We sell hand drills and small bench drills to workshops and trade users, and need a chuck of our own to fit to them and to sell as a spare.
The product is a three-jaw drill chuck tightened with a geared key.

1. It holds round shanks from 0.8 to 10 mm. A 10 mm shank must go in at least 20 mm. Run-out on a ground test pin is 0.3 mm at most.
2. The user runs it through its whole range by hand, without a tool, in no more than 15 turns.
3. Final tightening is with a standard DIN 6349 S2A key, which has a 6 mm pilot. With 7 N m on the key, a 10 mm shank must not slip below 6 N m.
4. It screws onto our spindle: 3/8-24 UNF, 13 mm of thread, flat shoulder. A left-hand M5 countersunk screw with a 10 mm head, fitted from the front, locks it there. We supply the screw and the key.
5. It takes 1.5 kN of feed force and runs at up to 3,000 rpm in both directions without working loose.
6. It is at most 38 mm in diameter, 70 mm long when fully closed, and 200 g.
7. It works indoors among metal chips, dust and cutting oil.
8. We need 50,000 a year. This is a mid-priced product: cost matters, but a chuck that slips or wobbles comes back to us.
9. The maker has CNC milling, turning and grinding, presses, moulding machines, heat treatment and an assembly line. Outside suppliers offer castings, forgings, sintered parts, stampings, plating, springs, bearings, fasteners, and bar, tube and sheet in the usual grades.

The designer's answer:

## What the key and the drill ask for

The hardest case is a 10 mm drill in steel: 6 N m of torque and 1.5 kN of feed. The smallest drill sets a different problem, because the jaws then reach furthest out of the body and have the least support.

The key gives 7 N m. With 12 teeth on its pinion and 26 on the chuck, that is 15 N m before tooth losses; I take 14 N m. The thread and its thrust path must carry this. A hand alone gives only 1 to 2 N m.

## Jaws that converge, and at what angle

Three round rods slide in slanted bores whose axes meet on the chuck's axis. A threaded ring round them pushes all three forward, and they close as they advance. The jaws open from 0.7 to 10.2 mm, which is 4.75 mm of radial travel each.

The angle is the main choice. At 10° the stroke is 27 mm. With a 1.5 mm thread that takes 18 turns, and the closed chuck grows past 70 mm; both break the brief. At 20° the chuck is short, but the wedge is weaker: the same thrust gives about 2.5 kN per jaw, and a 10 mm shank slips at 5.6 N m. At 14° the stroke is 19.05 mm and the grip should be enough, as the next section shows.

The rods are 5.96 mm in 6 mm bores. A 7 mm bore would break through the rear edge of the 24.5 mm nose, so thicker jaws would enlarge nose, nut and sleeve together.

## Thread, thrust and grip

The nut's bore is a cone with the slope of the jaw bores, so the teeth on the jaws' backs stay in mesh as they slide. The pitch is 1.5 mm: 19.05 / 1.5 = 12.7 turns. A 1.25 mm pitch needs 15.2 turns. A 2 mm pitch leaves only 1.7 teeth in mesh when shut, against 2.3 here.

With friction of 0.12, thread and thrust face together resist with an arm of about 3.3 mm, so 14 N m gives 4.2 kN of thrust, or 1.4 kN per jaw. When shut, the 2.3 teeth bear on about 9 mm² per jaw, which makes 160 MPa; the nut's sintered grade is still to be chosen for that. The grip is 1.4 / tan(14° + 6.8°) = 3.7 kN if the shank moves forward with the jaws, and about 2.6 kN if it is held still. I take 3.2 kN. At a friction of 0.15 the shank slips at 3 × 3.2 kN × 0.15 × 5 mm = 7.2 N m.

The lead angle is at most 1.4°, far below the 6.8° friction angle, so the setting holds itself.

## Getting a nut into a closed groove

The nut must be held in both directions. Its bore narrows to 19.1 mm, so a whole ring can't pass over the nose. It could go on from the rear if the thrust collar, and all else behind the groove that is wider than this bore, came as separate rings, but the collar's joint would carry the full thrust. I keep the collar in one piece with the body and split the nut. Its halves drop into a groove 17 mm across and 6.5 mm wide, with 0.1 mm of end play. A 0.5 mm step in each joint centres them on each other.

The thrust bears on about 255 mm² of greased collar: 16 MPa from tightening, 22 MPa if the jaws also pass on the whole feed. The collar can stay soft. The body is weakest beside the groove's front wall, where the jaw bores leave about 105 mm²; 4.2 kN makes 40 MPa there.

## Where the key's teeth belong

The bevel teeth could be cut on the sleeve, but then 14 N m would pass through the joint between sleeve and nut. That press fit holds about 25 N m as drawn, but only some 10 N m at its loosest. So the teeth are on the nut, and the joint carries only the hand's torque.

Three keyholes of 6.1 mm lie midway between the jaws. They are 4.4 mm deep, and their points stop 0.8 mm short of the tool bore. The key reacts on the body, so the spindle needs no lock.

## A sleeve that clamps the nut

The sleeve's 30.45 mm bore is pressed over the nut's 30.5 mm seat. With JS7 on the bore and h6 on the seat, the interference runs from 0.02 to 0.06 mm. Its front edge is then swaged into a groove in the nut, so it can't walk off.

The open jaws' tails swing out to a radius of 15.7 mm. A recess of 15.9 mm radius clears them and leaves a wall of 0.95 mm under the knurl, which brings the outside to 34.5 mm. Filling the permitted 38 mm would add over 30 g and break the mass limit.

## The line from spindle to drill

The socket has 15 mm of full thread for the 13 mm spindle. Ahead of it lie a web with the locking screw's seat and a 10.5 mm tool bore, 22.5 mm deep. The jaws open to 10.2 mm so that the screw's 10 mm head passes between them.

## Materials and how each piece is made

The body is C45 steel, turned from bar. The slanted bores and keyholes are drilled while the nose is still solid, so that the slanted drills don't break into the tool bore; tool bore and groove follow. On a 0.8 mm drill each jaw bears on about 18 mm² of the nose: 3.2 kN makes 180 MPa, and more in fact, since most of the grip lies outside the mouth and levers on it. So the nose is induction hardened and ground, and the bores are honed.

The jaws are 100Cr6 bearing steel, turned from bar, threaded on their backs, hardened and ground. Their teeth are staggered by a third of a pitch to keep the tips level, which makes three different jaws.

The nut halves are sintered steel. At 50,000 a year, pressing forms the bevel teeth and stepped joints without cutting. Thread and swage groove can't be pressed, so they are turned with the halves clamped as a ring. The sleeve is S355, turned and knurled from cold-drawn tube, then blackened.

All seven pieces are made to drawing. There are no springs, balls or seals.

## Assembly

Grease the pieces. Slide the jaws in through the mouth in order, drawing the earlier ones back, and set their tips level. Lay the nut halves in from opposite sides. Press the sleeve on from the rear to the nut's ledge, and swage it. Run the jaws through their travel and check run-out.

## Check against the brief

- **Capacity:** met, 0.7 to 10.2 mm. **Shank depth:** met, 22.5 mm.
- **Run-out of 0.3 mm:** to be tested; each jaw has 0.04 mm of play.
- **Turns:** met, 12.7.
- **Slip at 6 N m:** to be tested; 7.2 N m estimated, but just under 6 if the shank is held still while tightening, and it depends on friction. Holding it still would take a push of 3 × 2.6 kN × 0.15 = 1.2 kN, far more than a hand gives.
- **S2A key:** to be tested. The pilot fits, but the tooth form assumes a tapered pinion of module 1.1 and 28°, to be tried with a bought key.
- **Spindle and screw:** thread met, 15 mm for 13 mm. The screw's seat is 10 mm wide and leaves its 10 mm head no clearance, so it must be widened.
- **Feed of 1.5 kN:** to be tested. Friction at the jaws carries about 1.4 kN, less what the torque uses, so a large drill must be pushed to the bottom of the bore, and the instructions must say so.
- **3,000 rpm both ways:** to be tested. The thread locks itself, and the left-hand screw guards against unscrewing in reverse.
- **Size and mass:** met, 34.5 mm, 60.6 mm shut and about 180 g.
- **Chips and oil:** to be tested. Sleeve and flange cover the thread with a 0.075 mm gap, but nothing is sealed.
- **Volume:** the processes suit 50,000 a year. **Cost:** not costed; prices for the seven pieces and the sintering tools are needed before release.

There are two weak spots. When shut, only 3.6 mm of each jaw's round back lies in its bore, while the tips stand 10.5 mm or more outside. The jaws' bending at full grip must be worked out, above all in the groove behind the round back; if it is too high, the nose must grow longer. And the press fit has a narrow window: at its tightest the sleeve comes close to its 355 MPa yield, and at its loosest it holds the nut shut with about 1.8 kN against an estimated 1.4 kN that parts it. Both ends must be recalculated with the chosen sintered grade, and the tolerances narrowed if either fails.

design.py (build123d, millimetres) builds the pieces and their assembly, and ends with product, the parts list, where each made piece names the folder of its shop programs. Its other words: bodies: what moves as one, the first standing still; joins: how the copies of a body hold; joints: a tree, each at 0 in the pose drawn; stops: copies that meet at the end of a range; followers: pushed along until they touch; order: each copy with the way it comes from, and how far; show: about six seconds of the product at work; stands: false if it is held, hung or bolted down; mounted: what a wall, door or bench holds; set: formed after fitting; pushed: stays until it is moved on; part_of: the larger machine; carries: the load of its use; yearly: how many are made in a year; spec: the ratings, loads, sizes and flows of such a product; aside: pushed off its place meanwhile; tolerances: datums, sizes and fits that matter, by piece.

FILE: design.py
"""Geared key drill chuck, 0.8 to 10 mm, 3/8-24 mount. Heights (_Z) run from the spindle face toward the jaws."""

from math import atan, cos, degrees, pi, radians, tan

from build123d import *


# Body
BODY_LENGTH = 49.5
NOSE_D, NOSE_FLAT_D, NOSE_CONE = 24.5, 16.5, 4.2
MOUTH_D, MOUTH_DEPTH = 11.7, 2.4  # a cone down to the tool bore
TOOL_BORE_D, TOOL_BORE_Z = 10.5, 27
KEYHOLE_D, KEYHOLE_Z = 6.1, 37.5  # takes the 6 mm pilot of a DIN 6349 S2A key
KEYHOLE_DEPTH, KEYHOLE_POINT = 4.4, 118
GROOVE_D, GROOVE_REAR_Z, GROOVE_FRONT_Z = 17, 20, 26.5  # takes the nut
NOSE_CHAMFER = 0.6  # clears the radius inside the nut
COLLAR_D, COLLAR_Z = 30, 15.5  # thrust collar
NECK_D, NECK_Z, WAIST_D = 15.5, 12, 20.5  # room for the jaw tails
FLANGE_D, FLANGE_Z, FLANGE_CONE, SPINDLE_FACE_D = 27, 4, 1.5, 19
MOUNT_D, MOUNT_PITCH, MOUNT_DEPTH = 9.525, 25.4 / 24, 15  # 3/8-24 UNF socket to ISO 10887
TAP_DEPTH = MOUNT_DEPTH + 2.5  # the tap's lead runs on past the full thread
MOUNT_CORE_D, MOUNT_CORE_DEPTH = 8.5, TAP_DEPTH + 2
SCREW_HOLE_D, SEAT_D, SEAT_Z, SEAT_ANGLE = 5.5, 10, 26.5, 90  # takes the left-hand countersunk M5 locking screw
DRILL_POINT, EDGE, CORNER_R = 140, 0.3, 0.5

# Jaws
JAWS = 3
JAW_ANGLE, APEX_Z = 14, 60  # the bores' axes meet at the apex, where the shut tips lie
JAW_BORE_D, JAW_PLAY = 6, 0.04
JAW_D = JAW_BORE_D - JAW_PLAY
JAW_CHAMFER, JAW_GAP = 0.4, 0.04
SHUT_D, OPEN_D = 0.7, 10.2  # grips 0.8 to 10, with some to spare at both ends
SLOPE, COSINE = tan(radians(JAW_ANGLE)), cos(radians(JAW_ANGLE))
STROKE = (OPEN_D - SHUT_D) / 2 / SLOPE  # along the chuck's axis
TAIL_Z = FLANGE_Z + STROKE  # the open jaws stop flat on the flange
SHOULDER_Z = GROOVE_FRONT_Z + STROKE + 0.1  # the round back begins here, over 3 inside the mouth when shut
JAW_LENGTH = (APEX_Z - TAIL_Z) / COSINE + JAW_D / 2 * SLOPE

# Split nut
JOINT_R, JOINT_STEP = 13.7, 0.5  # the step centres the halves on each other, and two of a kind don't close
RING_D, LEDGE_Z = 32, 26.3
NUT_SEAT_D, NUT_PLAY = 30.5, 0.1
NUT_REAR_Z, NUT_FRONT_Z = GROOVE_REAR_Z + NUT_PLAY / 2, GROOVE_FRONT_Z - NUT_PLAY / 2
SKIRT_D, SKIRT_Z = NOSE_D + NUT_PLAY, 30.6  # runs on the nose
SWAGE_D, SWAGE_Z = 29.8, 25.1  # groove beside the ledge, for the sleeve's edge

# Bevel teeth for a DIN 6349 S2A key; the flanks roll on a tapered involute pinion (12 teeth, module 1.1, 28 degrees, cone of 14 degrees)
TEETH, TOOTH_INNER_D = 26, 25.8
TIP_Z, TIP_ANGLE, ROOT_Z, ROOT_ANGLE = 31.5, 12, 29.4, 15  # heights at the rim
GAP_WIDTHS = {16.5: (0.6, 2, 3.8), 12: (1, 1.6, 2.3)}  # radius: at root, half depth and full depth
GAP_DEPTH, GAP_R = 2.2, 0.3
TIP_CHAMFER, TIP_FLAT = 0.25, 0.15  # the flat spares the punch a feather edge

# Conical right-hand thread; crests and roots are measured outward from the jaw's axis
PITCH, THREAD_ANGLE, ROOT_FLAT = 1.5, 60, 0.25
NUT_CREST, NUT_ROOT = 1.2, 2.05
JAW_CREST, JAW_ROOT = 1.9, 1.05  # leaves 0.15 of backlash
TEETH_END, RUNOUT_FLOOR = SHOULDER_Z - 1.5 * PITCH, 0.85  # a groove lies between a jaw's teeth and its shoulder
END_SLOPE = 0.6  # the row of teeth slopes off at both ends, so that no thin part tooth is left
JAW_BACK = [(JAW_ROOT, TAIL_Z), (JAW_CREST, TAIL_Z + END_SLOPE), (JAW_CREST, TEETH_END), (RUNOUT_FLOOR, TEETH_END + END_SLOPE), (RUNOUT_FLOOR, SHOULDER_Z)]
FLANK = tan(radians(THREAD_ANGLE / 2))

# Sleeve
SLEEVE_D, SLEEVE_REAR_Z = 34.5, 3.4
BAND_D, BEVEL_D, BEVEL_EDGE = 33.7, 32.5, 0.2
KNURL_BANDS = [(SLEEVE_REAR_Z, 10.6), (17, 23.8)]
KNURL_STARTS, KNURL_PITCH, KNURL_ANGLE = 72, 1.5, 120  # diamonds at 45 degrees; pitch and groove angle along the axis
KNURL_DEPTH = (SLEEVE_D - BAND_D) / 2
SLEEVE_BORE_D, LEAD_IN = NUT_SEAT_D - 0.05, 0.4  # press fit on the nut
BLANK_BEVEL_D, RIDGE_D = 33.1, SWAGE_D + 0.1  # a conical die closes the bevel, and forces a ridge into the nut's groove
RECESS_D, RECESS_Z = 31.8, 18  # clears the tails of the open jaws
LIP_D, LIP_REAR_Z, LIP_Z, LIP_LAND = FLANGE_D + 0.15, 1.8, 3.8, 0.6  # runs on the flange

ROLL = 100  # of the first jaw about the axis
SPLIT = 180 / JAWS + 5.5 * 360 / TEETH  # from the first jaw to the nut's joint, which lies in a tooth gap


def jaw_axis_r(z):
    """How far a jaw's axis lies from the chuck's at a height."""
    return (APEX_Z - z) * SLOPE


def jaw_place(number):
    return Pos(0, 0, APEX_Z) * Rot(0, 0, (number - 1) * 360 / JAWS) * Rot(0, -JAW_ANGLE, 0)


def thread_z(angle):
    """Height of the thread groove just behind the nut, at an angle from the nut's joint."""
    return GROOVE_REAR_Z + PITCH * (angle % 360 / 360 - 2)


def space_z(angle):
    """Height of a jaw's tooth space, half a pitch on from the nut's groove at that angle."""
    return thread_z(angle) + PITCH / 2 * (1 + FLANK * SLOPE)


def tooth_spaces(number):
    """Heights of a shut jaw's tooth spaces; each jaw's lie a third of a pitch ahead of the last one's."""
    heights = [space_z((number - 1) * 360 / JAWS - SPLIT) + turn * PITCH for turn in range(int(APEX_Z / PITCH))]
    return [z for z in heights if TAIL_Z - PITCH / 2 < z < SHOULDER_Z - PITCH]


def point_length(d, point=DRILL_POINT):
    return d / 2 / tan(radians(point / 2))


def drilled(d, depth, point=DRILL_POINT):
    """A drilled hole with its point, from the origin down."""
    with BuildPart(mode=Mode.PRIVATE) as hole:
        with BuildSketch(Plane.XZ):
            Polygon((0, 0), (0, -depth - point_length(d, point)), (d / 2, -depth), (d / 2, 0), align=None)
        revolve(axis=Axis.Z)
    return hole.part


def make_body():
    with BuildPart() as body:
        with BuildSketch(Plane.XZ) as section:
            Polygon((0, 0), (SPINDLE_FACE_D / 2, 0), (FLANGE_D / 2, FLANGE_CONE), (FLANGE_D / 2, FLANGE_Z),
                    (WAIST_D / 2, FLANGE_Z), (NECK_D / 2, NECK_Z), (NECK_D / 2, COLLAR_Z),
                    (COLLAR_D / 2 - EDGE, COLLAR_Z), (COLLAR_D / 2, COLLAR_Z + EDGE), (COLLAR_D / 2, GROOVE_REAR_Z),
                    (GROOVE_D / 2, GROOVE_REAR_Z), (GROOVE_D / 2, GROOVE_FRONT_Z),
                    (NOSE_D / 2 - NOSE_CHAMFER, GROOVE_FRONT_Z), (NOSE_D / 2, GROOVE_FRONT_Z + NOSE_CHAMFER),
                    (NOSE_D / 2, BODY_LENGTH - NOSE_CONE), (NOSE_FLAT_D / 2, BODY_LENGTH), (0, BODY_LENGTH), align=None)
            fillet(section.vertices().filter_by(lambda v: v.X == GROOVE_D / 2 or (v.X, v.Z) == (NECK_D / 2, COLLAR_Z)), CORNER_R)
        revolve(axis=Axis.Z)
        # Mouth, tool bore and the seat of the locking screw
        with Locations((0, 0, BODY_LENGTH)):
            Cone(TOOL_BORE_D / 2, MOUTH_D / 2, MOUTH_DEPTH, align=(Align.CENTER, Align.CENTER, Align.MAX), mode=Mode.SUBTRACT)
            add(drilled(TOOL_BORE_D, BODY_LENGTH - TOOL_BORE_Z), mode=Mode.SUBTRACT)
        with Locations((0, 0, SEAT_Z)):
            CounterSinkHole(SCREW_HOLE_D / 2, SEAT_D / 2, counter_sink_angle=SEAT_ANGLE)
        # Spindle socket
        with Locations(Rot(180, 0, 0)):
            CounterSinkHole(MOUNT_D / 2, MOUNT_D / 2 + EDGE, TAP_DEPTH, 90)
            add(drilled(MOUNT_CORE_D, MOUNT_CORE_DEPTH), mode=Mode.SUBTRACT)
        # Jaw bores, through nose and collar, and keyholes midway between them
        with Locations(*[jaw_place(n + 1) for n in range(JAWS)]):
            Hole(JAW_BORE_D / 2, (APEX_Z - NECK_Z) / COSINE)
        with PolarLocations(NOSE_D / 2, JAWS, 180 / JAWS), Locations(Pos(0, 0, KEYHOLE_Z) * Rot(0, 90, 0)):
            add(drilled(KEYHOLE_D, KEYHOLE_DEPTH, KEYHOLE_POINT), mode=Mode.SUBTRACT)
    return body.part


def make_jaw(number):
    """The rod lies along z, its tip at the origin and its teeth toward +x. The tail's first tooth tells the three apart."""
    chuck = jaw_place(1).inverse()  # the chuck's own frame, as it lies to a shut jaw
    with BuildPart() as jaw:
        Cylinder(JAW_D / 2, JAW_LENGTH + 1, align=(Align.CENTER, Align.CENTER, Align.MAX))
        chamfer(jaw.edges().sort_by(Axis.Z)[-1], JAW_CHAMFER)
        # Tail face, two facets at 120 degrees and the gripping land, parallel to the chuck's axis
        with BuildSketch(Plane(chuck).offset(TAIL_Z)):
            near, far = [(x, x * tan(pi / JAWS) - JAW_GAP) for x in (SHUT_D / 2, SLEEVE_D / 2)]
            Polygon((near[0], -near[1]), (far[0], -far[1]), far, near, align=None)
        extrude(amount=APEX_Z, mode=Mode.INTERSECT)
        # The back is turned down to the crests, and grooved behind the shoulder
        with BuildSketch(chuck * Plane.XZ.location) as relief:
            Polygon(*[(jaw_axis_r(z) + offset, z) for offset, z in JAW_BACK], (SLEEVE_D, SHOULDER_Z), (SLEEVE_D, TAIL_Z), align=None)
            fillet(relief.vertices().sort_by(Axis.X)[:2], CORNER_R)
        revolve(axis=Axis(chuck), mode=Mode.SUBTRACT)
        # Tooth spaces, each slanted at the thread's lead angle
        for z in tooth_spaces(number):
            root, reach = jaw_axis_r(z) + JAW_ROOT, JAW_CREST - JAW_ROOT + EDGE
            slant = chuck * Pos(0, 0, z) * Rot(degrees(atan(PITCH / (2 * pi * root))), 0, 0)
            with BuildSketch(slant * Plane.XZ.location), Locations((root, 0)):
                Trapezoid(ROOT_FLAT + 2 * reach * FLANK, reach, 90 - THREAD_ANGLE / 2, rotation=90, align=(Align.CENTER, Align.MAX))
            revolve(axis=Axis(slant), mode=Mode.SUBTRACT)
    return jaw.part


def make_half_space(start):
    """All that lies on one half's side of the stepped joint; `start` is 0 for half A and 180 for half B."""
    step = JOINT_STEP / 2 * cos(radians(start))
    side = [(JOINT_R - JOINT_STEP / 2, step), (JOINT_R + JOINT_STEP / 2, -step), (RING_D, -step), (RING_D, RING_D)]
    with BuildPart() as space:
        with BuildSketch():
            Polygon(*side, *[(-x, y) for x, y in reversed(side)], align=None)
        extrude(amount=BODY_LENGTH)
    return space.part


def make_nut_blank(start, turn=0, grind=0):
    """Half the toothed ring without its thread, with stock to turn and to grind."""
    rim, seat, skirt = RING_D / 2, NUT_SEAT_D / 2 + turn, SKIRT_D / 2 - grind
    rear, front = NUT_REAR_Z - turn, NUT_FRONT_Z + grind
    bore = [(jaw_axis_r(z) + NUT_CREST - turn, z) for z in (front, rear)]
    tips = [(r, TIP_Z + (rim - r) * tan(radians(TIP_ANGLE))) for r in (rim - TIP_FLAT - TIP_CHAMFER, TOOTH_INNER_D / 2)]
    with BuildPart() as gap:
        for r, widths in GAP_WIDTHS.items():
            with BuildSketch(Plane.YZ.offset(r)) as outline:
                root = ROOT_Z + (rim - r) * tan(radians(ROOT_ANGLE))
                with BuildLine():
                    flank = Spline(*[(width / 2, root + k * GAP_DEPTH / 2) for k, width in enumerate(widths)])
                    Polyline(flank @ 1, (widths[-1] / 2, root + 2 * GAP_DEPTH), (0, root + 2 * GAP_DEPTH))
                    Line((0, root), flank @ 0)
                    mirror(about=Plane.YZ)
                make_face()
                fillet(outline.vertices().group_by(Axis.Y)[0], GAP_R)
        loft(ruled=True)
    with BuildPart() as blank:
        with BuildSketch(Plane.XZ) as section:
            Polygon(*bore, (seat, rear), (seat, LEDGE_Z), (rim, LEDGE_Z), (rim, TIP_Z - TIP_CHAMFER),
                    (rim - TIP_FLAT, TIP_Z - TIP_CHAMFER), *tips, (skirt, SKIRT_Z), (skirt, front), align=None)
            fillet(section.vertices().sort_by_distance((skirt, front))[0], CORNER_R)
        revolve(axis=Axis.Z)
        add(make_half_space(start), mode=Mode.INTERSECT)
        with PolarLocations(0, TEETH // 2 + 1, 0, 180, endpoint=True):
            add(gap.part, mode=Mode.SUBTRACT)
    return blank.part


def make_nut_half(start):
    """The half that begins `start` degrees from the joint, 0 or 180; one thread runs on through both."""
    rim, seat = RING_D / 2, NUT_SEAT_D / 2
    with BuildPart() as half:
        add(make_nut_blank(start))
        # Lead-in for the sleeve, groove for its swaged edge, and the ledge's chamfer
        with BuildSketch(Plane.XZ):
            Polygon((seat - EDGE, NUT_REAR_Z), (rim, NUT_REAR_Z), (rim, LEDGE_Z + BEVEL_EDGE), (rim - BEVEL_EDGE, LEDGE_Z), (SWAGE_D / 2, LEDGE_Z),
                    (SWAGE_D / 2, SWAGE_Z), (seat, SWAGE_Z), (seat, NUT_REAR_Z + EDGE), align=None)
        revolve(axis=Axis.Z, mode=Mode.SUBTRACT)
        # Each turn of the groove, from 30 degrees before the half to 30 degrees past it
        for turn in range(1, int((NUT_FRONT_Z - NUT_REAR_Z) / PITCH) + 4):
            z = thread_z(start) + (turn - 30 / 360) * PITCH
            root = jaw_axis_r(z) + NUT_ROOT
            with BuildLine(mode=Mode.PRIVATE) as path:
                Helix(PITCH / COSINE, PITCH * 240 / 360, root, (0, 0, z), cone_angle=-JAW_ANGLE)
            with BuildSketch(Plane.XZ, mode=Mode.PRIVATE) as groove, Locations((root, z)):
                front, rear = [(NUT_ROOT - NUT_CREST + 0.1) / (1 + way * FLANK * SLOPE) for way in (-1, 1)]
                Polygon((0, -ROOT_FLAT / 2), (0, ROOT_FLAT / 2), (-front, ROOT_FLAT / 2 + front * FLANK),
                        (-rear, -ROOT_FLAT / 2 - rear * FLANK), align=None)
            add(sweep(groove.sketch, path.line, is_frenet=True, mode=Mode.PRIVATE), rotation=(0, 0, -30), mode=Mode.SUBTRACT)
    return half.part


def make_knurl_column():
    """Two staggered files of diamonds along both bands, trimmed by the bands' chamfers."""
    half = (KNURL_DEPTH + 0.02) * tan(radians(KNURL_ANGLE / 2))
    with BuildPart() as diamond:
        with BuildSketch(Plane.YZ.offset(BAND_D / 2 - 0.02)) as base:
            RegularPolygon(half, 4)
        loft([base.sketch.face(), Vertex(SLEEVE_D / 2, 0, 0)], ruled=True)
    with BuildPart() as column:
        with Locations(*[Pos(0, 0, row * KNURL_PITCH / 2) * Rot(0, 0, row % 2 * 180 / KNURL_STARTS) for row in range(int(2 * LEDGE_Z / KNURL_PITCH))]):
            add(diamond.part)
        with BuildSketch(Plane.XZ):
            for rear, front in KNURL_BANDS:
                Polygon((RECESS_D / 2, rear), (BAND_D / 2, rear), (BAND_D / 2 + 1, rear + 1),
                        (BAND_D / 2 + 1, front - 1), (BAND_D / 2, front), (RECESS_D / 2, front), align=None)
        revolve(axis=Axis.Z, mode=Mode.INTERSECT)
    return column.part


def make_plain_sleeve(swaged):
    """The sleeve without its knurl, before or after its front edge is swaged."""
    bore = SLEEVE_BORE_D / 2
    if swaged:
        bevel, edge = BEVEL_D / 2, [(RIDGE_D / 2, LEDGE_Z), (RIDGE_D / 2 + 0.05, SWAGE_Z + BEVEL_EDGE), (bore, SWAGE_Z)]
    else:
        bevel, edge = BLANK_BEVEL_D / 2, [(bore + LEAD_IN / 2, LEDGE_Z), (bore, LEDGE_Z - LEAD_IN)]
    with BuildPart() as sleeve:
        with BuildSketch(Plane.XZ):
            Polygon((LIP_D / 2, LIP_REAR_Z), (LIP_D / 2 + LIP_LAND, LIP_REAR_Z), (BAND_D / 2, SLEEVE_REAR_Z), (BAND_D / 2, KNURL_BANDS[1][1] + EDGE),
                    (bevel, LEDGE_Z - BEVEL_EDGE), (bevel - BEVEL_EDGE, LEDGE_Z), *edge,
                    (bore, GROOVE_REAR_Z), (RECESS_D / 2, RECESS_Z), (RECESS_D / 2, LIP_Z), (LIP_D / 2, LIP_Z), align=None)
        revolve(axis=Axis.Z)
    return sleeve.part


def make_sleeve():
    diamonds = make_knurl_column()
    with BuildPart() as sleeve:
        add(make_plain_sleeve(swaged=True))
        with PolarLocations(0, KNURL_STARTS):
            add(diamonds, clean=False)
    return sleeve.part


POSE = Pos(0, 0, SLEEVE_D / 2) * Rot(90, 0, 0) * Rot(0, 0, ROLL)

if __name__ == "__main__":
    assembly = Compound(children=[
        POSE * make_body(),  # Body-1
        POSE * jaw_place(1) * make_jaw(1),  # First jaw-1
        POSE * jaw_place(2) * make_jaw(2),  # Second jaw-1
        POSE * jaw_place(3) * make_jaw(3),  # Third jaw-1
        POSE * Rot(0, 0, SPLIT) * make_nut_half(0),  # Nut half A-1
        POSE * Rot(0, 0, SPLIT + 180) * make_nut_half(180),  # Nut half B-1
        POSE * make_sleeve(),  # Sleeve-1
    ])


def spot(place):
    return list((POSE * place).position)


def way(place, length=1):
    return list(Plane(POSE * place).z_dir * length)


JAW_NAMES = {1: "First jaw", 2: "Second jaw", 3: "Third jaw"}
TURN, SLIDE = STROKE / PITCH * 360, STROKE / COSINE  # of sleeve and jaws, from shut to open

product = {
    "name": "Geared key drill chuck 0.8-10 mm, 3/8-24",
    "yearly": 50000,
    "pieces": {
        "Body": {"folder": "body", "material": "steel C45", "finish": "steel",
                 "threads": [{"male": False, "d": MOUNT_D, "pitch": MOUNT_PITCH, "from": [0, 0, 0], "to": [0, 0, MOUNT_DEPTH]}]},
        **{name: {"folder": f"jaw_{n}", "material": "bearing steel 100Cr6", "finish": "steel"} for n, name in JAW_NAMES.items()},
        "Nut half A": {"folder": "nut_half_a", "material": "sintered steel", "finish": "steel"},
        "Nut half B": {"folder": "nut_half_b", "material": "sintered steel", "finish": "steel"},
        "Sleeve": {"folder": "sleeve", "material": "structural steel S355", "finish": "blackened steel", "set": True},
    },
    "bodies": {"body": ["Body-1"], "sleeve": ["Sleeve-1", "Nut half A-1", "Nut half B-1"],
               **{f"jaw {n}": [f"{name}-1"] for n, name in JAW_NAMES.items()}},
    # The sleeve is pressed over the greased nut, up to its ledge, and then swaged into its groove
    "joins": [["Sleeve-1", f"Nut half {half}-1", join] for half in "AB" for join in ("press", "stake")],
    # The press fit alone turns the nut and keeps its halves shut, so the sleeve's seat is fine-bored
    "tolerances": {"Sleeve": {"features": [{"at": [SLEEVE_BORE_D / 2, 0, (GROOVE_REAR_Z + SWAGE_Z) / 2], "size": "JS7"}]}},
    "joints": [
        {"name": "sleeve", "type": "hinge", "on": "body", "moves": "sleeve", "at": spot(Pos(0, 0, LEDGE_Z)), "axis": way(Pos()), "range": [0, TURN]},
        *[{"name": f"jaw {n}", "type": "slide", "on": "body", "moves": f"jaw {n}", "at": spot(jaw_place(n) * Pos(0, 0, -JAW_LENGTH / 2)),
           "axis": way(jaw_place(n), -1), "range": [0, SLIDE]} for n in JAW_NAMES],
    ],
    # The thread of both nut halves pushes each jaw along its bore, and locks itself
    "followers": [{"joint": f"jaw {n}", "between": [f"{name}-1", "Nut half A-1", "Nut half B-1"], "pushed": True} for n, name in JAW_NAMES.items()],
    "stops": [{"joint": f"jaw {n}", "at": at, "between": [f"{name}-1", f"{other}-1"]}
              for n, name in JAW_NAMES.items() for at, other in ((0, JAW_NAMES[n % JAWS + 1]), (SLIDE, "Body"))],
    "order": [
        {"put": ["Body-1"]},
        # Each jaw goes in through the mouth while the earlier ones are drawn back
        *[{"put": [f"{name}-1"], "from": way(jaw_place(n)), "travel": JAW_LENGTH,
           "aside": {f"{JAW_NAMES[k]}-1": way(jaw_place(k), 1 - SLIDE) for k in range(1, n)}} for n, name in JAW_NAMES.items()],
        {"put": ["Nut half A-1"], "from": way(Rot(0, 0, SPLIT) * Rot(-90, 0, 0)), "travel": 20},
        {"put": ["Nut half B-1"], "from": way(Rot(0, 0, SPLIT) * Rot(90, 0, 0)), "travel": 20},
        {"put": ["Sleeve-1"], "from": way(Pos(), -1), "travel": 30},
    ],
    "show": [{"move": {"sleeve": TURN}, "seconds": 3, "steady": True}, {"move": {"sleeve": 0}, "seconds": 3, "steady": True}],
    "stands": False,
    "mounted": ["Body-1"],
    "part_of": "drill",
    "carries": [{"on": [f"{name}-1" for name in JAW_NAMES.values()], "newtons": 1500, "way": way(Pos(), -1)}],  # feed force of a 10 mm drill in steel
    "spec": {
        "size": [SLEEVE_D, 61, SLEEVE_D],
        "grams": 180,
        "mates": [["Body-1", "3/8-24"], ["Body-1", "DIN 6349 S2A key"]],
        "work": [{"drive": "sleeve", "by": "hand", "out": "jaw 1", "travel": SLIDE, "newtons": 150}],
        # A hand's full force on the key: the torque at the nut's teeth, and the grip of each jaw
        "loads": [{"joint": "sleeve", "newton_metres": 14},
                  *[{"on": f"{name}-1", "newtons": 3200, "way": way(jaw_place(n) * Rot(0, 90 + JAW_ANGLE, 0)), "at": spot(Pos(0, 0, BODY_LENGTH))}
                    for n, name in JAW_NAMES.items()]],
    },
}
